Technical colleges and universities teach machine vision on single-board computers. Their purchasing body tenders for a motorised pan-tilt-zoom camera that students can aim and zoom from their own code. It stands on a bench or is screwed down beside a robot cell, indoors and dry. It must see by day in true colour and also under infrared lamps. Students will push the lens and hold the head while it drives. Technicians repair it with hand tools, so worn items should be replaceable singly. Switching off the supply must stop all motion. Price weighs heavily: this is a cheap product, bought by the classroom set.

The host gives camera data through a 15-way, 1.0 mm pitch flat flex, and I2C on pins 3 and 5 of a Raspberry Pi 40-pin header. Motor power comes from a 5 V adapter with a 5.5 x 2.5 mm plug, centre positive.

The maker is a light-engineering firm with machining, welding, press and sheet work, printing and assembly. It buys in mouldings, castings, extrusions, coatings, electronics and catalogue components.

| Need | Target or limit |
|---|---|
| Volume | 2,000 a year |
| Base, without leads | within a 135 mm circle |
| Height, lens upright | 230 mm at most |
| Reach of the moving head from the base's centre | 150 mm at most |
| Mass, without host and adapter | 550 g at most |
| Travel, pan and tilt | 160° each at least |
| Speed, pan and tilt | 300°/s at least |
| View across | from 80° or wider to 28° or narrower |
| Picture, at every zoom setting | 10 megapixels at least |
| Mean power | 6 W |
| Push on the lens front, along the lens | 50 N |
| Blocked torque about either aiming axis | 1.5 N m |

---

**What the students do to it**

Gravity is a small load here. The hard cases are a 50 N push on the lens and a head held still while the motor drives at 1.5 N m. The zoom range settles the camera first. A fixed 80° lens cropped to 28° keeps tan 14° / tan 40° = 0.30 of the width, so 10 megapixels shrink to under one. The zoom must be optical. I buy an M12 motorised lens of 91° to 25°, whose two small steppers turn helical cams, and put a 13-megapixel sensor behind it. The bought lens holder carries an infrared-cut filter that slides 9 mm out of the light path for the infrared lamps.

**Aiming**

I take the head as 75 g, all of it at the camera board's face, 86 mm from the tilt axis. That is further out than its real centre. Level, it asks 0.075 x 9.81 x 0.086 = 0.063 N m. Reaching 375°/s in 0.05 s adds 0.000555 kg m² x 131 rad/s² = 0.073 N m. A standard-size digital servo stalls at 1.5 N m, and I count a third of that, 0.5 N m, as its rating. It turns 180° and reads its own angle, so one type serves both axes. The stops are inside it.

**Keeping shoves out of the pan servo**

The cheapest layout puts the turning deck straight on the servo's shaft. With the lens level, the 50 N push then acts about 21 mm above the servo's collar. That puts 1.1 N m of bending through small bearings in a plastic case. I use a stock aluminium turntable bearing instead, 120 mm outside, 79 mm bore and 8.5 mm high. The same push loads it with about 1.4 N m, which is 4 x 1,430 / (100 x 24) = 2.4 N along the axis at the worst ball. The push itself adds about 5 x 50 / 24 = 10 N sideways there. The bore also suits the servo: its ears reach 38.1 mm from the shaft, so it drops through the 39.5 mm radius.

The servo hangs in a window of the lower plate. Its case reaches 27.2 mm below its ears, so 32 mm legs under a 1.9 mm plate leave 6.7 mm to the bench, and its lead runs out there. The legs are tapped at both ends. A 50 N push at tilt-axis height would slide or tip a 0.5 kg stand, so where pushes are expected it gets screwed down. Students will push it on a bench too, so there it needs a bench clamp on the legs' lower threads. Its strength and price have to be worked out, and the buyer must say whether it counts in the 135 mm circle and the 550 g.

The bearing now locates the deck's height, and the servo must not do so as well. The inner ring settles 0.24 mm onto its balls. A horn screwed hard to the shaft would fight that. My pan horn slides on the spline, has no centre screw and stops 0.66 mm above the servo's collar. Undisturbed, it passes torque only. The price is about 0.17° of lash, or some 28 pixels at full zoom.

**Swinging past the deck**

The tilt servo lies on its side in a folded holder. Its half width of 10 mm, the holder's floor and low screw heads put the tilt axis 14.5 mm above the deck. A U-bracket is driven by the horn on one arm and runs on a 3 x 8 x 4 mm flanged bearing on the other. Its arms are 25 mm wide, so 2.0 mm remain to the deck.

The boards are 36 and 38 mm square, and at full tilt they hang lower than the deck. They must therefore lie beyond its 60 mm radius. A bracket web wide enough for board holes 29 mm apart would strike the deck at its 52 mm height. I keep the web narrow and put an adapter plate on 10 mm standoffs, 62 mm from the axis. The studs under the adapter are clipped to 4.6 mm. At 6 mm they would reach in to 58.0 mm, where the rim stands at 58.6 mm.

**Strength of the frame**

For the push I treat the web as a simply supported beam. The moment at its middle is 25 x 26.3 - 12.5 x 7 = 570 N mm. The holes leave 10.6 mm of width, so the stress is 570 / (10.6 x 1.9² / 6) = 89 MPa. Aluminium 5052-H32 yields at about 190 MPa.

When the lens front is held against a stalled tilt servo, 1.5 N m / 0.134 m gives 11 N there. The moment at the web is about 920 N mm, and the worst nylon fastener sees 920 / 14 = 66 N, or 13 MPa in an M3 thread. Nylon yields at about 40 MPa, so it stands that briefly. The idler bears about half of the 11 N, so the web's horn side is twisted by 1,500 - 5.6 x 52 = 1,210 N mm. That is 3 x 1,210 / (10.6 x 1.9²) = 95 MPa, against about 110 MPa in shear. From the pan servo, 920 N mm bends the web at 144 MPa at most.

**Making 2,000 a year**

A moulded shell would need several tools for a few thousand sets, and it would hide the mechanism from students. Plates, holder and bracket are laser-cut from one 1.9 mm aluminium gauge, folded where needed and anodised black. Bends have a 1.9 mm inside radius. Holes that must stay true near a bend are drilled afterwards, and the bracket's hubs are reamed after coating. The adapter is laser-cut acrylic. Legs are turned from brass hexagon bar. The pan horn is turned from 6061-T6 and broached. Everything else mechanical is bought.

**Power and leads**

Two boards keep the motor currents off the picture board. The upper one carries the sensor and takes the host's flex. The lower one drives servos, steppers and filter on I2C commands. Two stalled servos draw 3.6 A, the steppers 0.6 A and the filter 0.1 A, so I allow 4.5 A. That is too much for one 3 A contact, so the ribbon has two wires for each pole. At its far end it parts into a supply socket and a keyed host plug that carries only data, clock and ground.

The leads hang in free loops, which suits half a turn and saves a slip ring. The tilt servo's lead lies flat under the idler arm.

**Putting it together**

The bearing goes on first, screwed through spacers and the lower plate into the legs. The pan servo drops through it and is bolted while a plug in the bore centres its spline. Servo holes and window allow 0.5 mm each way for this. Holder, turning plate and pan horn form a deck, which is lowered onto the greased spline. The deck's nuts are tightened last, so the spline places it. The tilt servo follows, set by a gauge. The head is built lens down with its plugs in the open, then lowered over the servo. The idler's stud, bearing and nut go in from outside. The bearing is set in low-strength retaining compound, so it doesn't spring the bracket. For service, the board stack comes apart from the back.

**Check against the brief**

The model doesn't yet have the bench clamp, which must be settled before release.

- Volume: suited to 2,000 a year, with no moulds of our own.
- Base: met, 120 mm of 135 without the bench clamp.
- Height: met, 205 mm of 230.
- Reach: met, about 135 mm of 150 at the lens front.
- Mass: to be tested. The pieces add up to about 515 g, against a first estimate of 490 g, and the leads and the boards' components come on top, as does the bench clamp if it counts.
- Travel: the servos and frame give 180° on both axes. The loose leads and the host's flex are to be tested over the full sweep.
- Speed: tilt is met by calculation. The load of 0.136 N m slows 375°/s to about 340°/s, above the 300°/s asked. Pan depends on the bearing's grease drag and is to be tested.
- View and picture: the picture is met, 13 megapixels against 10. The lens's 91° to 25° meets 80° and 28° if measured across the picture. On the diagonal, 91° is only 78° across, so its maker must say which, and a wider lens may be needed. The infrared filter slides clear.
- Host and supply connections: the plugs match. The picture link is to be tested, once the sensor and processor footprints are settled.
- Mean power of 6 W: to be tested.
- 50 N push: missed on a bench, where the stand slides or tips without its clamp. Screwed down, the bracket holds at 89 MPa. The bought lens and its holder, the camera board under them, both servos' shafts and the turntable bearing are to be tested.
- 1.5 N m blocked: the web and its nylon screws hold by calculation. The lens, its holder and the servos are to be tested. A servo held for long draws 1.8 A and might never trip a 1.1 A resettable fuse, as such fuses are sure to trip only at about twice their rating, here 2.2 A. Each servo therefore needs a 0.75 A one, sure at 1.5 A. The design still has the 1.1 A ones, and whether the smaller trips in time is to be tested.
- Stopping: cutting the 5 V removes all drive. There is no brake, so whether the gears alone hold a level lens is to be tested.
- Hand-tool repair: partly met. Servos, boards and lens come off singly, but a new servo needs its centring plug or gauge again, and the nuts beside the cases need thin pliers. The idler bearing is bonded into the bracket, and a strong compound would call for a press. I use a low-strength grade, which lets a screw and sleeve draw the bearing. The plug, gauge, screw and sleeve must come with each classroom set, and are still to be drawn.
- Price: not costed. Bought parts and our own hours must be priced before release.

The weak spots are my own trades, and they stay open. The idler arm clears the lead below it by only 0.9 mm, and nothing holds the lead down, so the deck needs a clip there. At full tilt the nuts under the adapter plate pass the deck's rim with 0.6 mm to spare, so the controller must be set to stop the tilt at 90°, and whether a 50 N push there makes them touch is to be tested. The bearing has no seal, which a dry room allows, but a shove can lift the deck about 0.5 mm before the balls bear the other way. It can also shift the deck 0.08 mm sideways. The spline has only 0.005 mm of play, so the pan servo's shaft takes part of the push. The bearing must be preloaded to cure both. All drives peaking together draw 4.3 A, slightly more than the 4 A inlet fuse's rating, so it must become a 5 A one, which the supply socket can carry. The sensor and processor footprints must be checked against their makers' data sheets before boards are ordered.

design.py (build123d, millimetres) builds the pieces and their assembly, and ends with product, the parts list, where each made piece names the folder of its shop programs. Its other words: bodies: what moves as one, the first standing still; joins: how the copies of a body hold; joints: a tree, each at 0 in the pose drawn; stops: copies that meet at the end of a range; couples: gears, screws, belts and cables; cables: drawn only; order: each copy with the way it comes from, and how far; show: about six seconds of the product at work; in_place: wound, tied or threaded where it sits; yearly: how many are made in a year; spec: the ratings, loads, sizes and flows of such a product; drives: what moves each axis; tools: tool points with their payload. Part 1 of 2:

FILE: design.py
"""Pan-tilt-zoom camera on a round base: two servos aim it, two steppers zoom and focus its lens."""

from math import acos, cos, degrees, pi, radians, sin, sqrt, tan

from build123d import *


PAN, TILT = 8, 37.5  # from mid travel; from upright
SWEEP = 180  # travel of each servo

# Sheet and fasteners
SHEET = 1.9  # nearest stock gauge to 2 mm
BEND_R = SHEET
BEND_OUT = BEND_R + SHEET
M3, M3_PITCH, M3_CORE, M3_CLOSE, M3_CLEAR = 3, 0.5, 2.5, 3.2, 3.4
M4, M4_PITCH, M4_CLEAR = 4, 0.7, 4.5
M3_HEAD, M3_NUT = (5.6, 2.4), (5.5, 2.4)  # ISO 7045, ISO 4032
M4_HEAD, M4_NUT = (7, 2.6), (7, 3.2)  # JIS B 1111, ISO 4032
NYLON_HEAD, NYLON_SLOT, LOW_HEAD = (5.8, 2.2), (0.8, 1), (5.5, 2)  # M3 in nylon; M3 to JIS B 1111
SPARE_HOLE = 3

# Base
BASE_D = 120
LEG_L, LEG_AF, LEG_THREAD, LEG_DRILLED, LEG_CHAMFER = 32, 4.7, 10, 12, 0.3
LEG_R, LEG_ANGLE = 55, 45  # circle of the legs, the ring screws and the turning plate's rim holes
RING_GAP, RING_SPACER_D = 4, 5
STUD_R, PLATE_GAP = 44.5, 8
STUD_HOLE = 3.8  # the deck can shift 0.4 each way on the ring's screws, so that the pan spline places it
RIM_HOLE, RIM_SINK = 4.2, 6.6
LEAD_NOTCH = (6, 4.6)

# Slewing ring: the stock 120 mm aluminium turntable bearing
RING_H, RING_CHAMFER = 8.5, 0.4
RACE_R, RACE_GAP = 50, 2.4  # ball circle, and the room between the rings
BALL_D, BALLS, GROOVE_R, RACE_PLAY = 4, 24, 2.2, 0.04  # the balls bear at 37 degrees, and the grooves end at 52
GROOVE_SHIFT = GROOVE_R - BALL_D / 2 - RACE_PLAY
RING_SINK = 2 * sqrt((GROOVE_R - BALL_D / 2) ** 2 - GROOVE_SHIFT ** 2)  # the inner ring lies this much lower than the outer, resting on the balls
RING_BORE = 79
HEAD_SEAT_D, OUTER_SEAT, INNER_SEAT = 6.2, 2.4, 0.8  # depths of the screw heads in the rings
FILL_ANGLE, FILL_D, FILL_SUNK = 157.5, 5, 1.9
CAGE_R, CAGE_WALL, CAGE_UP, CAGE_DOWN, CAGE_LEAN, CAGE_DRAFT = RACE_R - 0.06, 1.6, 3.9, 1.6, 3, 1
CAGE_POCKET, CAGE_MOUTH, CAGE_FINGER = 4.2, 3.7, 0.8

# Standard-size servo, 25-tooth spline; z = 0 under its ears, the long end toward +x
SERVO_L, SERVO_W, SERVO_MID = 40, 20, 10
SERVO_DOWN, SERVO_UP, SERVO_SEAMS, SERVO_SLOPE, SERVO_BEVEL = 27.2, 13.3, (-16, -0.4), (2.6, 3.5), 1.4
EAR_L, EAR_W, EAR_T, EAR_PITCH, EAR_ROW = 54.5, 18.5, 2.8, 49.5, 10
COLLAR_D, COLLAR_H = 13, 0.5
LEAD_Z, GROMMET = -23.5, (2, 4.2, 3)
SPLINE_D, SPLINE_ROOT, SPLINE_TEETH, SPLINE_TOP = 5.9, 5.4, 25, 17.3
OUTPUT_GEAR, OUTPUT_GEAR_Z = (14, 2), 8.5
SERVO_PLAY = 0.5  # a side, in window and screw holes, so that each servo can be set on its axis
HORN_D, HORN_T, HORN_HUB, HORN_H, HORN_FLOOR, HORN_CHAMFER = 20, 3, 9, 4.5, 1.2, 0.3  # the stock 25-tooth disc, a push fit on the spline
PAN_HORN_H = 5.8  # its hub ends 0.66 above the servo's collar and holds 2.8 of the spline
SPLINE_PLAY = 0.005  # the pan horn slides on its greased spline, with under 0.2 degrees of lash
PILOT_PLAY, PILOT_H, PILOT_LEAD_IN = 0.04, 1.5, 0.4  # the pan horn's pilot in the turning plate
HUB_D, HUB_R = 8, 7  # the usual servo hub: a centre hole, and four holes on a 14 circle
HORN_FACE = SPLINE_TOP + HORN_FLOOR
EAR_HOLES = [(SERVO_MID + side * EAR_PITCH / 2, row * EAR_ROW / 2) for side in (-1, 1) for row in (-1, 1)]

# Tilt holder and U-bracket
AXIS_H = 14.5  # tilt axis over the turning plate
HEAD_Y = 0.5
BRACKET_W, BRACKET_SPAN, BRACKET_H = 25, 52.6, 52
ARM_HOLES, WEB_HOLE = (18, 35), 19
IDLER_D, IDLER_W, IDLER_FLANGE, IDLER_RINGS = 8, 4, (9.5, 0.9), (4.3, 6.8)  # F693ZZ
IDLER_SEAT = IDLER_D + 0.02  # a slip fit, in both arms so that the bracket goes on either way round
CLINCH_D, CLINCH_L, IDLER_STUD_L = 4.2, 3, 12  # a self-clinching M3 standoff in the holder's wall carries the idler's stud
CLINCH_OUT = CLINCH_L - SHEET
ARM_GAP = CLINCH_OUT + IDLER_W - IDLER_FLANGE[1] - SHEET  # between the idler arm and the wall
HOLDER_L, HOLDER_W, HOLDER_H, HOLDER_CORNER = 58, 37, 25.5, 3
HOLDER_RELIEF = 2
FOOT_Y, FOOT_ROW = -14.5, -10.5
WALL_L = SERVO_L + 2 * SERVO_PLAY
TAB_Y = HEAD_Y + BRACKET_SPAN / 2 - HORN_FACE
WALL_Y = HEAD_Y - BRACKET_SPAN / 2 + ARM_GAP
EAR_X = sorted({x for x, _ in EAR_HOLES})
FOOT_HOLES = [(x, FOOT_ROW + k * EAR_ROW) for x in EAR_X for k in (0, 1)]
HOLDER_HUBS, WALL_HOLES = (0, 2 * SERVO_MID), (CLINCH_D, SPARE_HOLE)

# Board stack
STANDOFF_L, STANDOFF_AF, STANDOFF_STUD, STANDOFF_DEPTH = 10, 5.5, 6, 6
CLIPPED_STUD = 4.6  # short enough to clear the turning plate's rim at full tilt
STACK_PITCH = 29
ADAPTER_W, ADAPTER_T, ADAPTER_CORNER = 36, 2, 2.5
BOARD_T, CONTROL_W, CAMERA_W, BOARD_CORNER = 1, 36, 38, 2
CORNER_PITCH, CORNER_HOLE = 34, 2  # the camera board's second set of holes
MOUNT_PITCH, MOUNT_HOLE = 20, 2.4  # lens holder screws
HOST_PINS_Y, HOST_PITCH, HOST_SOCKET, HOST_WIRE_Z = -11, 2.5, (17.4, 7, 6.1), 3.3  # JST XH, six ways, side entry
HOST_MOUTH, HOST_PLUG_OUT = 9.2, 2  # from the pins; out of the socket
HEADER_X, HEADER_Y, HEADER_PITCH, HEADER_Z, DUPONT_L = -5, (-3.7, 6.3), 2.54, 3.8, 14  # 0.1 inch servo plugs
PIN, HEADER_BACK, HEADER_REACH, HOST_REACH = 0.64, 1.5, 10, 6.8  # square contact pins, and how far they point
LENS_SOCKET_Y, LENS_SOCKET_X, LENS_PITCH = 15.2, {"zoom": -6.6, "focus": 1.3, "filter": 8}, 1.25  # Molex PicoBlade
LENS_SOCKET_H, LENS_PLUG_H = 4.2, 5.4
FLEX_Y, FLEX_SOCKET = -15.8, (20.2, 5, 2.4)  # 15 ways at 1.0, as on a Raspberry Pi
PLUG_GRIP = 0.04
SENSOR_W, SENSOR_H = 9, 1.3
PICTURE_W, PICTURE_H = 4.6, 3.4  # 4160 x 3120 pixels of 1.1 um; the long side lies along the tilt axis
HOST_WAYS = ["blank", 1, 3, 5, 7, 9]  # pins of a Raspberry Pi's 40-pin header; the blanked way is the key, and only goes on past the header's end
JACK_D, JACK_L, JACK_TAIL, JACK_BORE, JACK_PIN, JACK_DEPTH = 10, 36, (7, 10), 5.6, 2.5, 9.5  # cord socket for a 5.5 x 2.5 supply plug

# Lens holder and filter; z = 0 on the camera board
MOUNT_D, MOUNT_H, MOUNT_TAIL, MOUNT_EAR = 21.4, 4.5, (18, 17.5), (26, 5.6, 5)
NECK_D, NECK_H, LENS_M, LENS_M_PITCH, LENS_M_Z = 19.6, 13.5, 12, 0.5, 6  # M12 x 0.5 board lens mount
MOUNT_THREAD = 4.6
LOCK_Z, LOCK_M, LOCK_L = 9.5, 2, 4
ACTUATOR, ACTUATOR_LID, ACTUATOR_WINDOW = (13, 7, 7), 2.5, (1.5, 1, 1)
SLIDE_W, FILTER_W, FILTER_T, FILTER_Z, FILTER_TRAVEL = 9.4, 7.4, 0.6, 2.8, 9

# Zoom lens
BARREL_D, BAND_D, BAND_Z, FRONT_D, LENS_L = 20, 29, (25.5, 29.2), 28, 48.5
BAND_LUGS, BAND_LUG = (282, 340), (1, 2.6)  # angles; height and width
ZOOM_TRAVEL, ZOOM_TURN, ZOOM_SET = 9.2, 105, 4.6  # stroke, turn of its cam, and where it stands
FOCUS_TRAVEL, FOCUS_TURN, FOCUS_SET = 14.1, 117, 13.1
ZOOM_Z, ZOOM_L, ZOOM_TUBE, ZOOM_CAM_R, ZOOM_PINS = 14.4, 4, (5.6, 7), 8.5, 2
FOCUS_Z, FOCUS_L, FOCUS_TUBE, FOCUS_PINS = 29.3, 4.2, (11.1, 12.2), 3
CAM_PIN_D, LENS_PLAY, STOP_D = 1.2, 0.1, 7
FRONT_GLASS_D, INNER_GLASS_D, ZOOM_GLASS_D = 20.6, 12, 8
RING_MODULE, FOCUS_TEETH, FOCUS_FACE = 0.3, 103, (29.3, 31.3)
ZOOM_TEETH, ZOOM_FACE, OUTPUT_TEETH = 88, (26.5, 27.6), 12
TRAIN_MODULE, PINION_TEETH, WHEEL_TEETH, SHIFT, BACKLASH = 0.25, 10, 30, 0.3, 0.05
GEAR_Z, GEAR_FACE, GEAR_STEP, GEAR_PIN, GEAR_HUB, END_PLAY = 22.9, 1, 1.2, 0.8, 1.8, 0.04
WHEEL_ROOM = TRAIN_MODULE * (WHEEL_TEETH + 2) / 2 + 0.15
HOUSING_Z, HOUSING_WALL, CAP = (22, 28.5), 0.7, ((4.2, 30), (3.3, 32.2))
HOUSING_FOCUS = (22.4, 188, 254)  # radius, from and to
HOUSING_LOBE = [(21, 188), (22.4, 180), (23.3, 165), (23.9, 150), (24.2, 140), (22.8, 132), (19, 129)]  # radius and angle
HOUSING_SCREWS = [(18.4, 191), (15.9, 249)]
STEPPER_D, STEPPER_L, TERMINAL_OUT, TERMINAL_PITCH = 8, 9, 5.6, 0.9
TAPE_D, TAPE_BORE, TAPE_L = 3.3, 2.6, 9

# Heights and frames
RING_Z = LEG_L + SHEET + RING_GAP
INNER_Z = RING_Z - RING_SINK
RACE_Z = (RING_Z + INNER_Z + RING_H) / 2
PLATE_Z = INNER_Z + RING_H + PLATE_GAP
DECK_Z = PLATE_Z + SHEET
TILT_Z = DECK_Z + AXIS_H
ADAPTER_Z = BRACKET_H + STANDOFF_L
CONTROL_Z = ADAPTER_Z + ADAPTER_T + STANDOFF_L
CAMERA_Z = CONTROL_Z + BOARD_T + STANDOFF_L
BASE = Rot(0, 0, -PAN)
PAN_SERVO = BASE * Pos(0, 0, LEG_L + SHEET)
PAN_OUTPUT = PAN_SERVO * Rot(0, 0, PAN + 45)
PAN_HORN = Pos(0, 0, PLATE_Z - LEG_L - SHEET) * PAN_OUTPUT
TILT_SERVO = Pos(0, TAB_Y, TILT_Z) * Rot(-90, 0, 0)
TILT_OUTPUT = TILT_SERVO * Rot(0, 0, TILT)
IDLER = Pos(0, WALL_Y, TILT_Z) * Rot(90, 0, 0)
HEAD = Pos(0, HEAD_Y, TILT_Z) * Rot(0, TILT, 0)
CONTROL = HEAD * Pos(0, 0, CONTROL_Z + BOARD_T)
LENS = HEAD * Pos(0, 0, CAMERA_Z + BOARD_T)
CAGE_PLANE = Plane.YZ.rotated((0, CAGE_LEAN, 0))
FLIP = Rot(180, 0, 0)
UP, DOWN = (Align.CENTER, Align.CENTER, Align.MIN), (Align.CENTER, Align.CENTER, Align.MAX)


def polar(r, angle):
    return r * cos(radians(angle)), r * sin(radians(angle))


def circle_of(r, count=4, start=0):
    return [polar(r, start + 360 * k / count) for k in range(count)]


def square_of(pitch):
    return [(i * pitch / 2, j * pitch / 2) for i in (-1, 1) for j in (-1, 1)]


def row_of(count, pitch):
    return [(k - (count - 1) / 2) * pitch for k in range(count)]


def meshed(turn, teeth, mate_teeth, toward):
    """The turn of the gear that lies in that direction and meshes with one that stands at this turn."""
    return toward + 180 + (180 - teeth * (turn - toward)) / mate_teeth


def gear_train(ring_teeth, angle, lean, terminal):
    """Places of a lens drive: three 3:1 stages stacked on the motor's shaft and one pin, then the pinion on the ring."""
    pin = Vector(polar(RING_MODULE * (ring_teeth + OUTPUT_TEETH) / 2, angle))
    motor = pin + Vector(polar(TRAIN_MODULE * (PINION_TEETH + WHEEL_TEETH) / 2, lean))
    output = meshed(0, ring_teeth, OUTPUT_TEETH, angle)
    second = meshed(output, WHEEL_TEETH, PINION_TEETH, lean)
    first = meshed(second, WHEEL_TEETH, PINION_TEETH, lean + 180)
    rotor = meshed(first, WHEEL_TEETH, PINION_TEETH, lean)
    at = lambda spot, z, turn: Pos(spot.X, spot.Y, z) * Rot(0, 0, turn % 360)
    return {"stepper": at(motor, HOUSING_Z[0], terminal), "rotor": at(motor, HOUSING_Z[0], rotor), "first": at(pin, GEAR_Z, first),
            "second": at(motor, GEAR_Z + GEAR_STEP, second), "output": at(pin, GEAR_Z + 2 * GEAR_STEP, output)}


FOCUS_TRAIN = gear_train(FOCUS_TEETH, 217, 312, 137)
ZOOM_TRAIN = gear_train(ZOOM_TEETH, 160, 118, 240)


def gear_spots(parts=("first", "second")):
    return [(train[part].position.X, train[part].position.Y) for train in (FOCUS_TRAIN, ZOOM_TRAIN) for part in parts]


# Base

def make_leg():
    with BuildPart() as leg:
        Cylinder(LEG_AF / cos(pi / 6) / 2 + 0.05, LEG_L, align=UP)
        chamfer(leg.edges().filter_by(GeomType.CIRCLE), LEG_CHAMFER + 0.05)
        with BuildSketch():
            RegularPolygon(LEG_AF / 2, 6, major_radius=False)
        extrude(amount=LEG_L, mode=Mode.INTERSECT)
        with BuildSketch(Plane.XZ):  # M3 in both ends, so that the base can be screwed down
            Polygon((0, 0), (M3 / 2, 0), (M3 / 2, LEG_THREAD), (M3_CORE / 2, LEG_THREAD), (M3_CORE / 2, LEG_DRILLED),
                    (0, LEG_DRILLED + M3_CORE / 2 / tan(radians(59))), align=None)
        bore = revolve(axis=Axis.Z, mode=Mode.PRIVATE)
        add(bore, mode=Mode.SUBTRACT)
        mirror(bore, Plane.XY.offset(LEG_L / 2), mode=Mode.SUBTRACT)
    return leg.part


def make_lower_plate():
    with BuildPart() as plate:
        with BuildSketch():
            Circle(BASE_D / 2)
            with Locations(*circle_of(LEG_R, start=LEG_ANGLE)):
                Circle(M3_CLEAR / 2, mode=Mode.SUBTRACT)
            with Locations((SERVO_MID, 0)):  # window for the pan servo, with a notch that lets its lead through
                RectangleRounded(SERVO_L + 2 * SERVO_PLAY, SERVO_W + 2 * SERVO_PLAY, 1, mode=Mode.SUBTRACT)
            with Locations((SERVO_MID - SERVO_L / 2, 0)):
                RectangleRounded(*LEAD_NOTCH, 1, mode=Mode.SUBTRACT)
            with Locations(*EAR_HOLES):
                Circle(M4_CLEAR / 2, mode=Mode.SUBTRACT)
        extrude(amount=SHEET)
    return plate.part


def ring_section(inside, outside, side):
    """Half section of a slewing ring; its raceway opens toward the balls on that side."""
    with BuildSketch(Plane.XZ) as section:
        with Locations(((inside + outside) / 2, RING_H / 2)):
            Rectangle(outside - inside, RING_H)
        chamfer(section.vertices(), RING_CHAMFER)
        with Locations((RACE_R + side * GROOVE_SHIFT, RING_H / 2)):
            Circle(GROOVE_R, mode=Mode.SUBTRACT)
    return section.sketch


def filling_plane(r):
    return Plane((*polar(r, FILL_ANGLE), RING_H / 2), z_dir=(*polar(1, FILL_ANGLE), 0))


def make_outer_ring():
    section = ring_section(RACE_R + RACE_GAP / 2, BASE_D / 2, -1)
    with BuildPart() as ring:
        revolve(section, Axis.Z)
        with Locations(*[(x, y, RING_H) for x, y in circle_of(LEG_R, start=LEG_ANGLE)]):
            CounterBoreHole(M3_CLEAR / 2, HEAD_SEAT_D / 2, OUTER_SEAT)
        with BuildSketch(filling_plane(RACE_R)):
            Circle(FILL_D / 2)
        extrude(amount=BASE_D / 2 - RACE_R, mode=Mode.SUBTRACT)
    return ring.part


def make_filling_plug():  # the raceway runs on across its inner end
    section = ring_section(RACE_R + RACE_GAP / 2, BASE_D / 2, -1)
    with BuildPart() as plug:
        with BuildSketch(filling_plane(BASE_D / 2 - FILL_SUNK)):
            Circle(FILL_D / 2)
        extrude(amount=RACE_R + FILL_SUNK - BASE_D / 2)
        revolve(section, Axis.Z, mode=Mode.INTERSECT)
    return plug.part


def make_inner_ring():
    section = ring_section(RING_BORE / 2, RACE_R - RACE_GAP / 2, 1)
    with BuildPart() as ring:
        revolve(section, Axis.Z)
        with Locations(*[Pos(x, y) * FLIP for x, y in circle_of(STUD_R)]):
            CounterBoreHole(M3_CLEAR / 2, HEAD_SEAT_D / 2, INNER_SEAT)
    return ring.part


def cage_window():  # the inner half of a pocket: its lips catch the ball, and it is open above so that the mould can form them
    flare = CAGE_POCKET / 2 + 2 * CAGE_UP * tan(radians(CAGE_DRAFT))
    with BuildPart() as window:
        with BuildSketch(CAGE_PLANE):
            Circle(CAGE_POCKET / 2)
            Polygon((-CAGE_POCKET / 2, 0), (CAGE_POCKET / 2, 0), (flare, 2 * CAGE_UP), (-flare, 2 * CAGE_UP), align=None)
            Rectangle(CAGE_MOUTH, BALL_D, align=(Align.CENTER, Align.MAX))
        extrude(amount=-CAGE_WALL)
        split(bisect_by=Plane.XY.offset(-CAGE_DOWN))
    return window.part


def make_ball_cage():  # a crown that snaps over the balls from above; z = 0 at their centres
    half, lean, window = CAGE_WALL / 2, tan(radians(CAGE_LEAN)), cage_window()
    with BuildPart() as pocket:
        with BuildSketch(CAGE_PLANE):
            Circle(CAGE_POCKET / 2)
            Rectangle(CAGE_POCKET, BALL_D, align=(Align.CENTER, Align.MAX))
        extrude(amount=CAGE_WALL)
    with BuildPart() as relief:  # leaves a springy finger on each side of a ball
        with BuildSketch(Plane.YZ) as gap:
            with Locations((0, CAGE_DOWN)):
                Trapezoid(2 * pi * RACE_R / BALLS - CAGE_POCKET - 2 * CAGE_FINGER, 2 * CAGE_DOWN + 0.1, 85, align=(Align.CENTER, Align.MAX))
            fillet(gap.vertices().group_by(Axis.Y)[-1], 1)
        extrude(amount=CAGE_WALL, both=True)
    with BuildPart() as cage:
        with BuildSketch(Plane.XZ):
            Polygon(*[(CAGE_R + x + z * lean, z) for x, z in ((-half, -CAGE_DOWN), (half, -CAGE_DOWN), (half, CAGE_UP), (-half, CAGE_UP))], align=None)
        revolve(axis=Axis.Z)
        with PolarLocations(CAGE_R, BALLS, 180 / BALLS):
            add([pocket.part, window], mode=Mode.SUBTRACT)
        with PolarLocations(CAGE_R, BALLS):
            add(relief.part, mode=Mode.SUBTRACT)
    return cage.part


def make_turning_plate():
    with BuildPart() as plate:
        with BuildSketch():
            Circle(BASE_D / 2)
            with Locations(*circle_of(HUB_R, start=45)):
                Circle(M3_CLEAR / 2, mode=Mode.SUBTRACT)
            with Locations(*circle_of(STUD_R)):
                Circle(STUD_HOLE / 2, mode=Mode.SUBTRACT)
            with Locations(*circle_of(LEG_R, 2)):
                Circle(SPARE_HOLE / 2, mode=Mode.SUBTRACT)
            with Locations(*FOOT_HOLES, *[(x, FOOT_ROW + 2 * EAR_ROW) for x in EAR_X]):
                Circle(M4_CLEAR / 2, mode=Mode.SUBTRACT)
        extrude(amount=SHEET)
        with Locations(*[(x, y, SHEET) for x, y in circle_of(LEG_R, start=LEG_ANGLE)]):  # rim holes, left empty
            CounterSinkHole(RIM_HOLE / 2, RIM_SINK / 2, counter_sink_angle=90)
        with Locations(FLIP):  # reamed for the pan horn's pilot
            CounterSinkHole(HUB_D / 2, HUB_D / 2 + PILOT_LEAD_IN, counter_sink_angle=90)
    return plate.part


# Servos and horns

def spline_points(play=0.0):
    """Outline of the 25-tooth servo spline."""
    step = 360 / SPLINE_TEETH
    return [polar(d / 2 + play, step * (k + part)) for k in range(SPLINE_TEETH)
            for d, part in ((SPLINE_ROOT, -0.4), (SPLINE_D, -0.1), (SPLINE_D, 0.1), (SPLINE_ROOT, 0.4))]


def make_servo_case():
    far, near = SERVO_MID + SERVO_L / 2, SERVO_MID - SERVO_L / 2
    with BuildPart() as case:
        with BuildSketch(Plane.XZ):
            Polygon((near, -SERVO_DOWN), (far, -SERVO_DOWN), (far, SERVO_UP - SERVO_SLOPE[1]), (far - SERVO_SLOPE[0], SERVO_UP), (near, SERVO_UP), align=None)
        extrude(amount=SERVO_W / 2, both=True)
        fillet(case.edges().filter_by(lambda e: e.center().Z < SERVO_UP - SERVO_SLOPE[1] - 1), 0.8)
        with BuildSketch(Plane.YZ.offset(near)) as cover:  # the gear cover's long edges are bevelled
            with Locations((0, SERVO_UP)):
                Rectangle(SERVO_W + 2, SERVO_DOWN + SERVO_UP, align=(Align.CENTER, Align.MAX))
            chamfer(cover.vertices().group_by(Axis.Y)[-1], SERVO_BEVEL + 1)
        extrude(amount=SERVO_L, mode=Mode.INTERSECT)
        for z in SERVO_SEAMS:  # bottom cover, middle and gear cover
            with BuildSketch(Plane.XY.offset(z)):
                with Locations((SERVO_MID, 0)):
                    Rectangle(SERVO_L + 1, SERVO_W + 1)
                    RectangleRounded(SERVO_L - 0.4, SERVO_W - 0.4, 0.7, mode=Mode.SUBTRACT)
            extrude(amount=0.2, mode=Mode.SUBTRACT)
        with BuildSketch():
            with Locations((SERVO_MID, 0)):
                RectangleRounded(EAR_L, EAR_W, 1.5)
            with Locations(*EAR_HOLES):
                Circle(M4_CLEAR / 2, mode=Mode.SUBTRACT)
        extrude(amount=EAR_T)
        with BuildSketch(Plane.XZ):  # a rib on each ear
            with Locations((SERVO_MID, EAR_T)):
                Trapezoid(EAR_L, 2, 16, align=(Align.CENTER, Align.MIN))
        extrude(amount=0.7, both=True)
        with Locations((0, 0, SERVO_UP)):
            Cylinder(COLLAR_D / 2, COLLAR_H, align=UP)
        with Locations((0, 0, SERVO_UP + COLLAR_H)):
            Cylinder(SPLINE_D / 2 + 0.08, 8, align=DOWN, mode=Mode.SUBTRACT)
        with Locations((0, 0, OUTPUT_GEAR_Z)):
            Cylinder(OUTPUT_GEAR[0] / 2 + 0.3, OUTPUT_GEAR[1] + 2 * END_PLAY, mode=Mode.SUBTRACT)
        with Locations((near, 0, LEAD_Z)):
            Box(*GROMMET, align=(Align.MAX, Align.CENTER, Align.CENTER))
        with Locations((SERVO_MID, 0, -SERVO_DOWN)):  # four case screws, sunk in the corners
            with GridLocations(SERVO_L - 4, SERVO_W - 4, 2, 2):
                Cylinder(2.3, 2.2, align=UP, mode=Mode.SUBTRACT)
                with Locations((0, 0, 0.8)):
                    Cylinder(1.6, 1.4, align=UP)
                    Box(2, 0.4, 0.7, align=UP, mode=Mode.SUBTRACT)
                    Box(0.4, 2, 0.7, align=UP, mode=Mode.SUBTRACT)
    return case.part


def make_servo_output():
    with BuildPart() as output:
        with Locations((0, 0, SERVO_UP + COLLAR_H)):
            Cylinder(SPLINE_D / 2 + 0.05, 7.95, align=DOWN)
        with Locations((0, 0, OUTPUT_GEAR_Z)):  # the output gear keeps the shaft in the case; its teeth are left off
            Cylinder(OUTPUT_GEAR[0] / 2, OUTPUT_GEAR[1])
        with BuildSketch(Plane.XY.offset(SERVO_UP + COLLAR_H)):
            Polygon(*spline_points(), align=None)
        extrude(amount=SPLINE_TOP - SERVO_UP - COLLAR_H)
        with Locations((0, 0, SPLINE_TOP)):
            Cylinder(M3 / 2, 6, align=DOWN, mode=Mode.SUBTRACT)
    return output.part


def horn_blank(height):
    """Disc and hub, with the spline's lead-in and four M3 holes; z = 0 on the face that carries the load."""
    with BuildPart() as blank:
        Cylinder(HORN_D / 2, HORN_T, align=DOWN)
        Cylinder(HORN_HUB / 2, height, align=DOWN)
        rims = blank.edges().filter_by(GeomType.CIRCLE)
        chamfer([e for e in rims if e.radius > HORN_HUB or e.center().Z < -HORN_T - 1], HORN_CHAMFER)
        with Locations((0, 0, -height)):
            Cone(SPLINE_ROOT / 2 + 2 * HORN_CHAMFER, SPLINE_ROOT / 2, 2 * HORN_CHAMFER, align=UP, mode=Mode.SUBTRACT)
        with Locations(*circle_of(HUB_R)):
            Hole(M3 / 2)
    return blank.part


def make_horn():
    blank = horn_blank(HORN_H)
    with BuildPart() as horn:
        add(blank)
        with BuildSketch(Plane.XY.offset(-HORN_FLOOR)):
            Polygon(*spline_points(), align=None)
        extrude(amount=-HORN_H, mode=Mode.SUBTRACT)
        Hole(M3_CLOSE / 2)
    return horn.part


def make_pan_horn():  # splined right through and with no centre screw: it passes torque only, and leaves the deck's weight to the slewing ring
    blank = horn_blank(PAN_HORN_H)
    with BuildPart() as horn:
        add(blank)
        Cylinder((HUB_D - PILOT_PLAY) / 2, PILOT_H, align=UP)
        chamfer(horn.edges().group_by(Axis.Z)[-1], HORN_CHAMFER)
        with BuildSketch(Plane.XY.offset(PILOT_H)):
            Polygon(*spline_points(SPLINE_PLAY), align=None)
        extrude(amount=-PILOT_H - PAN_HORN_H, mode=Mode.SUBTRACT)
    return horn.part


# Tilt holder and U-bracket

def make_tilt_holder():
    """A floor with two feet, a back wall for the idler, and two tabs for the servo's ears; z = 0 on the turning plate."""
    with BuildPart() as holder:
        with BuildSketch(Plane.YZ.offset(SERVO_MID - HOLDER_L / 2)) as channel:
            with Locations((WALL_Y, 0)):
                Rectangle(TAB_Y - WALL_Y, HOLDER_H, align=(Align.MIN, Align.MIN))
            fillet(channel.vertices().group_by(Axis.Y)[0], BEND_OUT)
            with Locations((WALL_Y + SHEET, SHEET)):
                RectangleRounded(TAB_Y - WALL_Y - 2 * SHEET, 2 * HOLDER_H, BEND_R, align=(Align.MIN, Align.MIN), mode=Mode.SUBTRACT)
        extrude(amount=HOLDER_L)
        with BuildSketch() as plan:
            with Locations((SERVO_MID, FOOT_Y)):
                RectangleRounded(HOLDER_L, 2 * HOLDER_W, HOLDER_CORNER, align=(Align.CENTER, Align.MIN))
            with Locations((SERVO_MID, WALL_Y - 1)):
                Rectangle(WALL_L, HOLDER_W, align=(Align.CENTER, Align.MIN))
            with Locations((SERVO_MID, TAB_Y - BEND_OUT)):
                Rectangle(WALL_L, 2 * HOLDER_W, align=(Align.CENTER, Align.MIN), mode=Mode.SUBTRACT)
        extrude(amount=HOLDER_H, mode=Mode.INTERSECT)
        fillet(holder.edges().filter_by(Axis.Y).group_by(Axis.Z)[-1], HOLDER_CORNER)
        with BuildSketch() as tongue:  # the floor runs on between the tabs
            with Locations((SERVO_MID, TAB_Y - BEND_OUT)):
                Rectangle(WALL_L - 2 * HOLDER_RELIEF, WALL_Y + HOLDER_W - TAB_Y + BEND_OUT, align=(Align.CENTER, Align.MIN))
            fillet(tongue.vertices().group_by(Axis.Y)[-1], HOLDER_CORNER)
        extrude(amount=SHEET)
        with BuildSketch():
            with Locations(*[(SERVO_MID + side * (WALL_L - HOLDER_RELIEF) / 2, TAB_Y - BEND_OUT) for side in (-1, 1)]):
                Circle(HOLDER_RELIEF / 2)
            with Locations(*FOOT_HOLES):
                Circle(M4_CLEAR / 2)
            with Locations(*[(x, 0) for x in HOLDER_HUBS]):
                Circle(HUB_D / 2)
                with Locations(*circle_of(HUB_R, start=45)):
                    Circle(M3_CLEAR / 2)
        extrude(amount=SHEET, mode=Mode.SUBTRACT)
        with BuildSketch(Plane.XZ.offset(-WALL_Y)):
            for x, d in zip(HOLDER_HUBS, WALL_HOLES):
                with Locations((x, AXIS_H)):
                    Circle(d / 2)
                    with Locations(*circle_of(HUB_R)):
                        Circle(SPARE_HOLE / 2)
        extrude(amount=-SHEET, mode=Mode.SUBTRACT)
        with BuildSketch(Plane.XZ.offset(-TAB_Y)):
            with Locations(*[(x, AXIS_H + z) for x, z in EAR_HOLES]):
                Circle(M4_CLEAR / 2)
        extrude(amount=SHEET, mode=Mode.SUBTRACT)
    return holder.part


def make_u_bracket():
    """The tilt axis is y; the web lies on top."""
    with BuildPart() as bracket:
        with BuildSketch(Plane.YZ):
            with Locations((0, BRACKET_H)):
                RectangleRounded(BRACKET_SPAN + 2 * SHEET, 2 * BRACKET_H, BEND_OUT, align=(Align.CENTER, Align.MAX))
            with Locations((0, BRACKET_H - SHEET)):
                RectangleRounded(BRACKET_SPAN, 2 * BRACKET_H, BEND_R, align=(Align.CENTER, Align.MAX), mode=Mode.SUBTRACT)
        extrude(amount=BRACKET_W / 2, both=True)
        with BuildSketch(Plane.XZ):
            Circle(BRACKET_W / 2)
            Rectangle(BRACKET_W, BRACKET_H + 1, align=(Align.CENTER, Align.MIN))
            Circle(IDLER_SEAT / 2, mode=Mode.SUBTRACT)
            with Locations(*circle_of(HUB_R)):
                Circle(M3_CLOSE / 2, mode=Mode.SUBTRACT)
            with Locations(*[(0, z) for z in ARM_HOLES]):
                Circle(SPARE_HOLE / 2, mode=Mode.SUBTRACT)
        extrude(amount=BRACKET_SPAN, both=True, mode=Mode.INTERSECT)
        with BuildSketch(Plane.XY.offset(BRACKET_H)):
            Circle(HUB_D / 2)
            with Locations(*circle_of(HUB_R)):
                Circle(M3_CLOSE / 2)
            with Locations(*circle_of(WEB_HOLE, 2, 90)):
                Circle(SPARE_HOLE / 2)
        extrude(amount=-SHEET, mode=Mode.SUBTRACT)
    return bracket.part


def make_idler_outer_ring():
    with BuildPart() as ring:
        Cylinder(IDLER_D / 2, IDLER_W, align=UP)
        chamfer(ring.edges().group_by(Axis.Z)[-1], 0.3)
        Cylinder(IDLER_FLANGE[0] / 2, IDLER_FLANGE[1], align=UP)
        Hole(IDLER_RINGS[1] / 2)
        with Locations((0, 0, 0.2)):  # shields and balls in one with the outer ring
            Cylinder(IDLER_RINGS[1] / 2, IDLER_W - 0.4, align=UP)
        Hole(IDLER_RINGS[0] / 2 + 0.03)
    return ring.part


# Board stack

def make_adapter_plate():
    with BuildPart() as plate:
        with BuildSketch():
            RectangleRounded(ADAPTER_W, ADAPTER_W, ADAPTER_CORNER)
            with Locations(*square_of(STACK_PITCH), *circle_of(HUB_R)):
                Circle(M3_CLEAR / 2, mode=Mode.SUBTRACT)
        extrude(amount=ADAPTER_T)
    return plate.part


def make_control_board():
    with BuildPart() as board:
        with BuildSketch():
            RectangleRounded(CONTROL_W, CONTROL_W, BOARD_CORNER)
            with Locations(*square_of(STACK_PITCH)):
                Circle(M3_CLOSE / 2, mode=Mode.SUBTRACT)
        extrude(amount=BOARD_T)
    return board.part


def make_camera_board():
    with BuildPart() as board:
        with BuildSketch():
            RectangleRounded(CAMERA_W, CAMERA_W, BOARD_CORNER)
            for spots, d in ((square_of(STACK_PITCH), M3_CLOSE), (square_of(CORNER_PITCH), CORNER_HOLE), (circle_of(MOUNT_PITCH / 2, 2), MOUNT_HOLE)):
                with Locations(*spots):
                    Circle(d / 2, mode=Mode.SUBTRACT)
        extrude(amount=BOARD_T)
    return board.part


def make_angled_pin(height, reach, side=PIN):  # its tail goes on through the board and is soldered there
    """A square pin that rises from the board and turns toward -y."""
    with BuildPart() as pin:
        Box(side, side, height, align=UP)
        with Locations((0, side / 2, height)):
            Box(side, reach + side / 2, side, align=(Align.CENTER, Align.MAX, Align.CENTER))
    return pin.part


def make_host_socket():
    """z = 0 on the board, the origin amid its pins, the mouth toward -y."""
    w, deep, high = HOST_SOCKET
    seat = make_angled_pin(HOST_WIRE_Z, HOST_REACH, PIN - PLUG_GRIP)
    with BuildPart() as socket:
        with Locations((0, -HOST_MOUTH, 0)):
            Box(w, deep, high, align=(Align.CENTER, Align.MIN, Align.MIN))
        with Locations((0, -HOST_MOUTH, HOST_WIRE_Z)):
            Box(w - 1.6, deep - 1.2, 4.2, align=(Align.CENTER, Align.MIN, Align.CENTER), mode=Mode.SUBTRACT)
        with Locations((0, -HOST_MOUTH, high)):  # keyways for the plug
            with GridLocations(5 * HOST_PITCH - 1, 0, 2, 1):
                Box(1.2, 3, 1, align=(Align.CENTER, Align.MIN, Align.MAX), mode=Mode.SUBTRACT)
        with GridLocations(w - 0.8, 0, 2, 1):
            Box(0.8, 2 * (HOST_MOUTH - deep), 3, align=UP)
        with GridLocations(HOST_PITCH, 0, 6, 1):
            add(seat, mode=Mode.SUBTRACT)
    return socket.part


def make_host_plug():
    """The origin lies in the socket's mouth."""
    w, deep, _ = HOST_SOCKET
    with BuildPart() as plug:
        with Locations((0, -HOST_PLUG_OUT, 0)):
            Box(w - 1.6 + PLUG_GRIP, deep - 1.2 + HOST_PLUG_OUT, 4.2, align=(Align.CENTER, Align.MIN, Align.CENTER))
            Box(w, 0.8, 4.8, align=(Align.CENTER, Align.MIN, Align.CENTER))
            with GridLocations(HOST_PITCH, 0, 6, 1):
                Box(1.9, 1.5, 2.8, align=(Align.CENTER, Align.MIN, Align.CENTER), mode=Mode.SUBTRACT)
        with GridLocations(HOST_PITCH, 0, 6, 1):
            Box(PIN, deep, PIN, align=(Align.CENTER, Align.MIN, Align.CENTER), mode=Mode.SUBTRACT)
        with Locations((0, 0, 2.1)):
            with GridLocations(5 * HOST_PITCH - 1, 0, 2, 1):
                Box(1, 2.8, 0.6, align=(Align.CENTER, Align.MIN, Align.MIN))
    return plug.part


def make_servo_header():
    """The bar that holds three angled pins; the origin lies on the board, under the middle one."""
    seat = make_angled_pin(HEADER_Z, HEADER_REACH, PIN - PLUG_GRIP)
    with BuildPart() as header:
        with Locations((0, -HEADER_BACK, 0)):
            Box(3 * HEADER_PITCH, HEADER_PITCH, HEADER_Z + HEADER_PITCH / 2, align=(Align.CENTER, Align.MAX, Align.MIN))
        with GridLocations(HEADER_PITCH, 0, 3, 1):
            add(seat, mode=Mode.SUBTRACT)
    return header.part


def make_flat_plug(ways, blanked=0):
    """A 0.1 inch socket housing; its mouth lies at the origin and its wires leave toward -x. Its first ways may be blanked."""
    row = [(0, y) for y in row_of(ways, HEADER_PITCH)]
    with BuildPart() as plug:
        Box(DUPONT_L, ways * HEADER_PITCH + 0.2, HEADER_PITCH, align=(Align.MAX, Align.CENTER, Align.CENTER))
        with Locations(*row[blanked:]):
            Box(6.5, PIN - PLUG_GRIP, PIN - PLUG_GRIP, align=(Align.MAX, Align.CENTER, Align.CENTER), mode=Mode.SUBTRACT)
        with Locations(*row):
            with Locations((-DUPONT_L, 0, 0)):
                Box(1.5, 1.9, 1.9, align=(Align.MIN, Align.CENTER, Align.CENTER), mode=Mode.SUBTRACT)
            with Locations((-DUPONT_L / 2, 0, HEADER_PITCH / 2)):  # windows of the contacts' latches
                Box(5, 1.5, 0.4, align=DOWN, mode=Mode.SUBTRACT)
    return plug.part


def make_supply_socket():
    """Its mouth lies at the origin and its wires leave toward -z."""
    tail_d, tail_l = JACK_TAIL
    with BuildPart() as socket:
        with BuildSketch(Plane.XZ):
            Polygon((0, -1), (JACK_PIN / 2, -1), (JACK_PIN / 2, -JACK_DEPTH), (JACK_BORE / 2, -JACK_DEPTH), (JACK_BORE / 2, 0), (JACK_D / 2, 0), (JACK_D / 2, tail_l - JACK_L),
                    (tail_d / 2, -JACK_L), (JACK_BORE / 2, -JACK_L), (JACK_BORE / 2, tail_l - JACK_L), (0, tail_l - JACK_L), align=None)
        revolve(axis=Axis.Z)
        chamfer(socket.edges().group_by(Axis.Z)[-1], 0.4)
    return socket.part


def make_lens_socket(ways):
    with BuildPart() as socket:
        Box((ways - 1) * LENS_PITCH + 3, 3.2, LENS_SOCKET_H, align=UP)
        with Locations((0, 0, 1.2)):
            Box((ways - 1) * LENS_PITCH + 2, 2.2, LENS_SOCKET_H, align=UP, mode=Mode.SUBTRACT)
            with Locations((0, 1.4, 0)):  # keyway
                Box(1, 1, LENS_SOCKET_H, align=UP, mode=Mode.SUBTRACT)
    return socket.part


def make_lens_plug(ways):
    with BuildPart() as plug:
        with Locations((0, 0, 1.2)):
            Box((ways - 1) * LENS_PITCH + 2 + PLUG_GRIP, 2.2, LENS_PLUG_H - 1.2, align=UP)
            with Locations((0, 1.3, 0)):
                Box(0.8, 0.5, LENS_SOCKET_H - 1.2, align=UP)
        with Locations((0, 0, LENS_PLUG_H)):
            Box((ways - 1) * LENS_PITCH + 3, 2.6, 0.6, align=DOWN)
    return plug.part


def make_flex_socket():
    w, deep, high = FLEX_SOCKET
    with BuildPart() as socket:
        Box(w, deep, 1.5, align=UP)
        Box(w - 2, deep, high, align=UP)
        with Locations((0, -deep / 2, 0.9)):
            Box(16.2, deep - 1.5, 0.5, align=(Align.CENTER, Align.MIN, Align.MIN), mode=Mode.SUBTRACT)
        with Locations((0, deep / 2, 0)):
            with GridLocations(1, 0, 15, 1):
                Box(0.3, 0.8, 0.2, align=(Align.CENTER, Align.MIN, Align.MIN))
    return socket.part


def make_flex_latch():
    w, deep, _ = FLEX_SOCKET
    with BuildPart() as latch:
        with Locations((0, -deep / 2, 0.2)):
            Box(w + 1.4, 1, 1.8, align=(Align.CENTER, Align.MAX, Align.MIN))
            with GridLocations(w + 0.7, 0, 2, 1):
                Box(0.7, 2.5, 1.3, align=(Align.CENTER, Align.MIN, Align.MIN))
        with Locations((0, -deep / 2, 0.9)):
            Box(16.2, 1, 0.5, align=(Align.CENTER, Align.MAX, Align.MIN), mode=Mode.SUBTRACT)
    return latch.part


def make_image_sensor():
    with BuildPart() as sensor:
        Box(SENSOR_W, SENSOR_W, SENSOR_H, align=UP)
        with Locations((0, 0, SENSOR_H)):
            Box(PICTURE_H, PICTURE_W, 0.1, align=DOWN, mode=Mode.SUBTRACT)
    return sensor.part


# Lens holder with its infrared-cut filter

def make_lens_holder():
    with BuildPart() as holder:
        with BuildSketch():
            Circle(MOUNT_D / 2)
            RectangleRounded(*MOUNT_TAIL, 1, align=(Align.CENTER, Align.MIN))
        extrude(amount=MOUNT_H)
        with BuildSketch():
            SlotOverall(*MOUNT_EAR[:2])
        extrude(amount=MOUNT_EAR[2])
        Cylinder(NECK_D / 2, NECK_H, align=UP)
        chamfer(holder.edges().group_by(Axis.Z)[-1], 0.4)
        with Locations((0, MOUNT_TAIL[1], MOUNT_H)):  # the filter's electromagnet
            Box(*ACTUATOR, align=(Align.CENTER, Align.MAX, Align.MIN))
        lid = Plane.XY.offset(MOUNT_H + ACTUATOR[2]).shift_origin((0, MOUNT_TAIL[1] - ACTUATOR[1] / 2, MOUNT_H + ACTUATOR[2]))
        with BuildSketch(lid.offset(-ACTUATOR_LID)):  # its lid's seam, and the windows of the four catches
            Rectangle(*ACTUATOR[:2])
            Rectangle(ACTUATOR[0] - 0.4, ACTUATOR[1] - 0.4, mode=Mode.SUBTRACT)
        extrude(amount=0.2, mode=Mode.SUBTRACT)
        with Locations(lid):
            with GridLocations(ACTUATOR[0] - 4, ACTUATOR[1] - 2, 2, 2):
                Box(*ACTUATOR_WINDOW, align=DOWN, mode=Mode.SUBTRACT)
        with BuildSketch(Plane.YZ):  # boss of the lens's lock screw
            with Locations((0, LOCK_Z)):
                Circle(2.3)
        extrude(amount=NECK_D / 2 + 1.2)
        Box(SENSOR_W + 4, SENSOR_W + 4, SENSOR_H + 0.9, align=UP, mode=Mode.SUBTRACT)
        Cylinder(FILTER_W / 2, NECK_H, align=UP, mode=Mode.SUBTRACT)
        with Locations((0, 0, LENS_M_Z - 1)):
            Cylinder(LENS_M / 2, NECK_H, align=UP, mode=Mode.SUBTRACT)
        with Locations((0, FILTER_TRAVEL / 2, FILTER_Z + FILTER_T / 2)):
            Box(SLIDE_W + LENS_PLAY, SLIDE_W + FILTER_TRAVEL, FILTER_T + LENS_PLAY, mode=Mode.SUBTRACT)
        with Locations(*circle_of(MOUNT_PITCH / 2, 2)):
            Cylinder(1, MOUNT_THREAD, align=UP, mode=Mode.SUBTRACT)
        with BuildSketch(Plane.YZ):
            with Locations((0, LOCK_Z)):
                Circle(LOCK_M / 2)
        extrude(amount=NECK_D, mode=Mode.SUBTRACT)
    return holder.part


def make_filter_slide():
    with BuildPart() as slide:
        Box(SLIDE_W, SLIDE_W, FILTER_T, align=UP)
        Box(FILTER_W, FILTER_W, FILTER_T, align=UP, mode=Mode.SUBTRACT)
    return slide.part


def make_filter():
    with BuildPart() as pane:
        Box(FILTER_W, FILTER_W, FILTER_T, align=UP)
    return pane.part


# Zoom lens: one bought unit, drawn with what moves in it

def gear_outline(module, teeth, shift):
    """Involute spur teeth of 20 degrees; one tooth points along +x."""
    pitch_r, pressure = module * teeth / 2, radians(20)
    base, tip, root = pitch_r * cos(pressure), pitch_r + module * (1 + shift), pitch_r - module * (1.25 - shift)
    involute = lambda a: tan(a) - a
    at_base = (module * (pi / 2 + 2 * shift * tan(pressure)) - BACKLASH / 2) / (2 * pitch_r) + involute(pressure)
    half = lambda r: degrees(at_base - involute(acos(min(base / r, 1))))
    foot = max(base, root)
    edges = []
    for k in range(teeth):
        a = 360 * k / teeth
        rise, fall = ([polar(r, a + side * half(r)) for r in (foot, (foot + tip) / 2, tip)] for side in (-1, 1))
        low = [polar(root, a - half(root)), polar(root, a + half(root)), polar(root, a + 360 / teeth - half(root))]
        edges += [Edge.make_three_point_arc(*rise), Edge.make_line(rise[-1], fall[-1]), Edge.make_three_point_arc(*fall[::-1]), Edge.make_line(*low[1:])]
        if root < base:
            edges += [Edge.make_line(low[0], rise[0]), Edge.make_line(fall[0], low[1])]
    return Face(Wire(edges))


def add_teeth(module, teeth, shift, z0, z1):
    extrude(Pos(0, 0, z0) * gear_outline(module, teeth, shift), z1 - z0, (0, 0, 1))


def sector(inside, outside, start, end):
    mid = (start + end) / 2
    return Face(Wire([Edge.make_three_point_arc(*(polar(outside, a) for a in (start, mid, end))), Edge.make_line(polar(outside, end), polar(inside, end)),
                      Edge.make_three_point_arc(*(polar(inside, a) for a in (end, mid, start))), Edge.make_line(polar(inside, start), polar(outside, start))]))


def cam_tracks(radii, width, pins, pin_z, travel, turn, setting):
    """Helical tracks, so many degrees wide, for pins that stand at this setting of their travel."""
    over = CAM_PIN_D / 2 + LENS_PLAY
    rate = turn / travel
    starts = [360 * k / pins - rate * (setting + over) for k in range(pins)]
    return [Solid.extrude_linear_with_rotation(Pos(0, 0, pin_z - over) * sector(*radii, a - width / 2, a + width / 2), (0, 0, 0), (0, 0, travel + 2 * over), rate * (travel + 2 * over))
            for a in starts]


def make_lens_barrel():
    floor, roof = ZOOM_Z - LENS_PLAY, ZOOM_FACE[1] + 2 * LENS_PLAY
    cam_room, ring_room = ZOOM_CAM_R + 2 * LENS_PLAY, BAND_D / 2 - HOUSING_WALL
    with BuildPart() as barrel:
        with BuildSketch(Plane.XZ):
            Polygon((ZOOM_GLASS_D / 2, LENS_M_Z), (LENS_M / 2, LENS_M_Z), (LENS_M / 2, NECK_H), (BARREL_D / 2 - 0.4, NECK_H), (BARREL_D / 2, NECK_H + 0.4),
                    (BARREL_D / 2, BAND_Z[0]), (BAND_D / 2, BAND_Z[0]), (BAND_D / 2, BAND_Z[1]), (FOCUS_TUBE[1], BAND_Z[1]), (FOCUS_TUBE[1], LENS_L - 1.4),
                    (FOCUS_TUBE[1] + 0.3, LENS_L - 1.4), (FOCUS_TUBE[1] + 0.3, LENS_L - 1), (FOCUS_TUBE[1] - 0.3, LENS_L - 1), (FOCUS_TUBE[1] - 0.3, LENS_L - 0.3),
                    (FOCUS_TUBE[0], LENS_L - 0.3), (FOCUS_TUBE[0], BAND_Z[1]), (STOP_D / 2 + 1.2, BAND_Z[1]), (STOP_D / 2, roof + 0.2), (STOP_D / 2, roof),
                    (ZOOM_TUBE[0], roof), (ZOOM_TUBE[0], floor), (ZOOM_GLASS_D / 2, floor), align=None)
            Polygon((ZOOM_TUBE[1], floor), (cam_room, floor), (cam_room, ZOOM_FACE[0] - 0.2), (ring_room, ZOOM_FACE[0] - 0.2), (ring_room, roof),
                    (ZOOM_TUBE[1], roof), align=None, mode=Mode.SUBTRACT)  # room of the zoom cam
        revolve(axis=Axis.Z)
        with Locations(*[Pos(*polar(ring_room, angle), BAND_Z[0]) * Rot(0, 0, angle) for angle in BAND_LUGS]):
            Box(HOUSING_WALL + BAND_LUG[0], BAND_LUG[1], BAND_Z[1] - BAND_Z[0], align=(Align.MIN, Align.CENTER, Align.MIN))
        for (inside, outside), pins, pin_z, travel in ((ZOOM_TUBE, ZOOM_PINS, ZOOM_Z + ZOOM_L / 2, ZOOM_TRAVEL), (FOCUS_TUBE, FOCUS_PINS, FOCUS_Z + FOCUS_L / 2, FOCUS_TRAVEL)):
            for k in range(pins):  # straight slots guide the carriers, and their ends are the stops
                with BuildSketch(Plane((*polar(inside - 0.2, 360 * k / pins), pin_z + travel / 2), (0, 0, 1), (*polar(1, 360 * k / pins), 0))):
                    SlotCenterToCenter(travel, CAM_PIN_D + LENS_PLAY / 2)
                extrude(amount=outside - inside + 0.3, mode=Mode.SUBTRACT)
        with BuildSketch(Plane.XY.offset(GEAR_Z - 0.2)):
            with Locations(*gear_spots()):
                Circle(WHEEL_ROOM)
        extrude(amount=roof - GEAR_Z + 0.2, mode=Mode.SUBTRACT)
    return barrel.part

def make_gear_housing():
    radius, start, end = HOUSING_FOCUS
    low, high = HOUSING_Z
    pins, shafts = gear_spots(["first"]), gear_spots(["second"])
    with BuildPart() as housing:
        with BuildSketch(Plane.XY.offset(low)) as outline:
            with BuildLine():
                lobe = Spline(*[polar(*p) for p in HOUSING_LOBE])
                Polyline(lobe @ 1, (0, 0), polar(radius, end))
                ThreePointArc(*[polar(radius, a) for a in (end, (start + end) / 2, start + 4)])
                Line(polar(radius, start + 4), lobe @ 0)
            make_face()
            fillet(outline.vertices().sort_by(Axis.Y)[0], 3)
            Circle(BARREL_D / 2, mode=Mode.SUBTRACT)
        extrude(amount=high - low)
        with BuildSketch(Plane.XY.offset(high)):  # rim of the lid
            add(sector(radius - 1.5, radius - 1.2, start + 6, end - 7))
        extrude(amount=-0.3, mode=Mode.SUBTRACT)
        for cap_r, cap_top in CAP:  # over the focus pinion
            with Locations((*pins[0], high)):
                Cylinder(cap_r, cap_top - high, align=UP)
        for r, z0, z1 in ((BAND_D / 2, *BAND_Z), (RING_MODULE * (FOCUS_TEETH + 2) / 2 + 0.1, BAND_Z[1], FOCUS_FACE[1] + 0.2), (FRONT_D / 2 + 0.5, BAND_Z[1], LENS_L)):
            with Locations((0, 0, z0)):
                Cylinder(r, z1 - z0, align=UP, mode=Mode.SUBTRACT)
        with Locations(*[(x, y, low + HOUSING_WALL) for x, y in pins + shafts]):
            Cylinder(WHEEL_ROOM, high - low - 2 * HOUSING_WALL, align=UP, mode=Mode.SUBTRACT)
        with Locations((*pins[0], high - 1)):
            Cylinder(RING_MODULE * (OUTPUT_TEETH + 3) / 2 + 0.1, FOCUS_FACE[1] + 1.2 - high, align=UP, mode=Mode.SUBTRACT)
        second_top = GEAR_Z + 2 * GEAR_STEP + GEAR_FACE
        for (x, y), gear_top, roof in zip(pins + shafts, (FOCUS_FACE[1], ZOOM_FACE[1], second_top, second_top), (CAP[1][1], high, high, high)):
            with Locations((x, y, gear_top + END_PLAY)):  # bosses take up the gears' end play
                Cylinder(GEAR_HUB / 2, roof - gear_top - 0.2, align=UP)
        with Locations(*[(x, y, high - HOUSING_WALL) for x, y in shafts]):
            Cylinder(GEAR_PIN / 2 + 0.02, high - low, align=DOWN, mode=Mode.SUBTRACT)
        for (x, y), top in zip(pins, (CAP[1][1], high)):
            with Locations((x, y, low)):
                Cylinder(GEAR_PIN / 2, top - low - 0.2, align=UP)
        with Locations(*[(x, y, low) for x, y in shafts]):
            Cylinder(1.7, HOUSING_WALL, align=UP, mode=Mode.SUBTRACT)
        with Locations(*[(*polar(*spot), high) for spot in HOUSING_SCREWS]):
            Cylinder(0.7, 3.5, align=DOWN, mode=Mode.SUBTRACT)
    return housing.part


def make_focus_ring():
    tracks = cam_tracks((FOCUS_TUBE[1], FOCUS_TUBE[1] + 1), 14, FOCUS_PINS, FOCUS_Z + FOCUS_L / 2, FOCUS_TRAVEL, FOCUS_TURN, FOCUS_SET)
    with BuildPart() as ring:
        with Locations((0, 0, FOCUS_FACE[0])):
            Cylinder(FRONT_D / 2, LENS_L - FOCUS_FACE[0], align=UP)
        fillet(ring.edges().group_by(Axis.Z)[-1], 0.6)
        add_teeth(RING_MODULE, FOCUS_TEETH, -SHIFT, *FOCUS_FACE)
        Cylinder(FOCUS_TUBE[1] + LENS_PLAY / 2, LENS_L, align=UP, mode=Mode.SUBTRACT)
        with Locations((0, 0, LENS_L - 1.45)):  # runs on the barrel's lip
            Cylinder(FOCUS_TUBE[1] + 0.4, 0.5, align=UP, mode=Mode.SUBTRACT)
        add(tracks, mode=Mode.SUBTRACT)
    return ring.part


def make_zoom_ring():
    tracks = cam_tracks((ZOOM_TUBE[1] - 0.2, ZOOM_CAM_R + 0.2), 19.5, ZOOM_PINS, ZOOM_Z + ZOOM_L / 2, ZOOM_TRAVEL, ZOOM_TURN, ZOOM_SET)
    with BuildPart() as ring:
        with Locations((0, 0, ZOOM_Z)):
            Cylinder(ZOOM_CAM_R, ZOOM_FACE[1] - ZOOM_Z, align=UP)
        add_teeth(RING_MODULE, ZOOM_TEETH, -SHIFT, *ZOOM_FACE)
        Hole(ZOOM_TUBE[1] + LENS_PLAY / 2)
        add(tracks, mode=Mode.SUBTRACT)
    return ring.part


def make_carrier(radius, length, seats, pins, reach):
    """A lens cell with its cam pins; seats: the diameter of each bore and the height where it begins."""
    with BuildPart() as carrier:
        Cylinder(radius - LENS_PLAY / 2, length, align=UP)
        with Locations((0, 0, length / 2)):
            with PolarLocations(0, pins):
                Cylinder(CAM_PIN_D / 2, reach, rotation=(0, 90, 0), align=UP)
        for d, z in seats:
            with Locations((0, 0, z)):
                Cylinder(d / 2, length, align=UP, mode=Mode.SUBTRACT)
    return carrier.part


def make_glass(d, edge, front, rear, aperture=None):
    """A lens element: edge thickness, and how far its front and rear faces rise at the middle."""
    r, rear_r = d / 2, (aperture or d) / 2
    with BuildPart() as glass:
        with BuildSketch(Plane.XZ):
            with BuildLine():
                TangentArc((0, rear), (rear_r, 0), tangent=(1, 0))
                Polyline(*([(rear_r, 0)] if aperture else []), (r, 0), (r, edge))
                TangentArc((0, edge + front), (r, edge), tangent=(1, 0))
                Line((0, edge + front), (0, rear))
            make_face()
        revolve(axis=Axis.Z)
    return glass.part


def make_compound_gear(module, teeth, z0, z1):
    with BuildPart() as gear:
        add_teeth(TRAIN_MODULE, WHEEL_TEETH, -SHIFT, 0, GEAR_FACE)
        with Locations((0, 0, z1)):
            Cylinder(GEAR_HUB / 2, z1 + GEAR_STEP - GEAR_FACE - END_PLAY, align=DOWN)
        add_teeth(module, teeth, SHIFT, z0, z1)
        Hole(GEAR_PIN / 2 + 0.02)
    return gear.part


def make_stepper_case():
    """z = 0 on its front face; the terminals point to +x."""
    with BuildPart() as case:
        Cylinder(STEPPER_D / 2, STEPPER_L, align=DOWN)
        fillet(case.edges().group_by(Axis.Z)[0], 0.4)
        for z in (-1.2, -STEPPER_L / 2 - 0.6):  # between the front plate and the two stator cups
            with BuildSketch(Plane.XY.offset(z)):
                Circle(STEPPER_D)
                Circle(STEPPER_D / 2 - 0.15, mode=Mode.SUBTRACT)
            extrude(amount=0.25, mode=Mode.SUBTRACT)
        with Locations((0, 0, -STEPPER_L / 2)):
            Box(TERMINAL_OUT - 0.8, 4 * TERMINAL_PITCH + 0.4, 3, align=(Align.MIN, Align.CENTER, Align.CENTER))
            with GridLocations(0, TERMINAL_PITCH, 1, 4):
                Cylinder(0.25, TERMINAL_OUT, rotation=(0, 90, 0), align=UP)
        with Locations((0, 0, -1)):
            Cylinder(1.9, STEPPER_L - 2, align=DOWN, mode=Mode.SUBTRACT)
        Cylinder(GEAR_PIN / 2 + 0.02, STEPPER_L - 0.4, align=DOWN, mode=Mode.SUBTRACT)
    return case.part


def make_stepper_rotor():
    with BuildPart() as rotor:
        with Locations((0, 0, 0.5 - STEPPER_L)):
            Cylinder(GEAR_PIN / 2, STEPPER_L + 4.5, align=UP)
        with Locations((0, 0, -1.1)):
            Cylinder(1.75, STEPPER_L - 2.2, align=DOWN)
        add_teeth(TRAIN_MODULE, PINION_TEETH, SHIFT, GEAR_Z - HOUSING_Z[0] - 0.3, GEAR_Z - HOUSING_Z[0] + GEAR_FACE)
    return rotor.part


# Standard parts

def make_screw(d, length, head):
    """Pan head with a cross recess."""
    head_d, head_h = head
    with BuildPart() as screw:
        Cylinder(head_d / 2, head_h, align=UP)
        fillet(screw.edges().group_by(Axis.Z)[-1], 0.55 * head_h)
        with BuildSketch(Plane.XY.offset(head_h)):
            Rectangle(0.55 * head_d, 0.14 * head_d)
            Rectangle(0.14 * head_d, 0.55 * head_d)
        extrude(amount=-0.6 * head_h, mode=Mode.SUBTRACT)
        Cylinder(d / 2, length, align=DOWN)
        chamfer(screw.edges().group_by(Axis.Z)[0], 0.12 * d)
    return screw.part


def make_nylon_screw(length):
    """Slotted cheese head."""
    with BuildPart() as screw:
        Cylinder(NYLON_HEAD[0] / 2, NYLON_HEAD[1], align=UP)
        fillet(screw.edges().group_by(Axis.Z)[-1], 0.6)
        with Locations((0, 0, NYLON_HEAD[1])):
            Box(NYLON_HEAD[0] + 1, *NYLON_SLOT, align=DOWN, mode=Mode.SUBTRACT)
        Cylinder(M3 / 2, length, align=DOWN)
        chamfer(screw.edges().group_by(Axis.Z)[0], 0.12 * M3)
    return screw.part


def make_set_screw(d, length):
    with BuildPart() as screw:
        Cylinder(d / 2, length, align=DOWN)
        chamfer(screw.edges().group_by(Axis.Z)[0], 0.12 * d)
        with BuildSketch():
            RegularPolygon(d / 4, 6, major_radius=False)
        extrude(amount=-0.39 * length, mode=Mode.SUBTRACT)
    return screw.part


def make_hexagon(d, size, depth=None, stud=0):
    """A nut, or a standoff with a blind thread and a stud."""
    flats, high = size
    with BuildPart() as hexagon:
        Cylinder(0.59 * flats, high, align=UP)
        chamfer(hexagon.edges().filter_by(GeomType.CIRCLE), 0.08 * flats)
        with BuildSketch():
            RegularPolygon(flats / 2, 6, major_radius=False)
        extrude(amount=high, mode=Mode.INTERSECT)
        with Locations((0, 0, high)):
            Cylinder(d / 2, depth or high, align=DOWN, mode=Mode.SUBTRACT)
        if stud:
            Cylinder(d / 2, stud, align=DOWN)
            chamfer(hexagon.edges().group_by(Axis.Z)[0], 0.1 * d)
    return hexagon.part


def make_sleeve(d, bore, length):
    with BuildPart() as sleeve:
        Cylinder(d / 2, length, align=UP)
        Hole(bore / 2)
    return sleeve.part


def make_ball():
    with BuildPart() as ball:
        Sphere(BALL_D / 2)
    return ball.part


# Leads

def point(frame, *xyz):
    return (frame * Pos(*xyz)).position


def way(frame, *xyz):
    return point(frame, *xyz) - frame.position
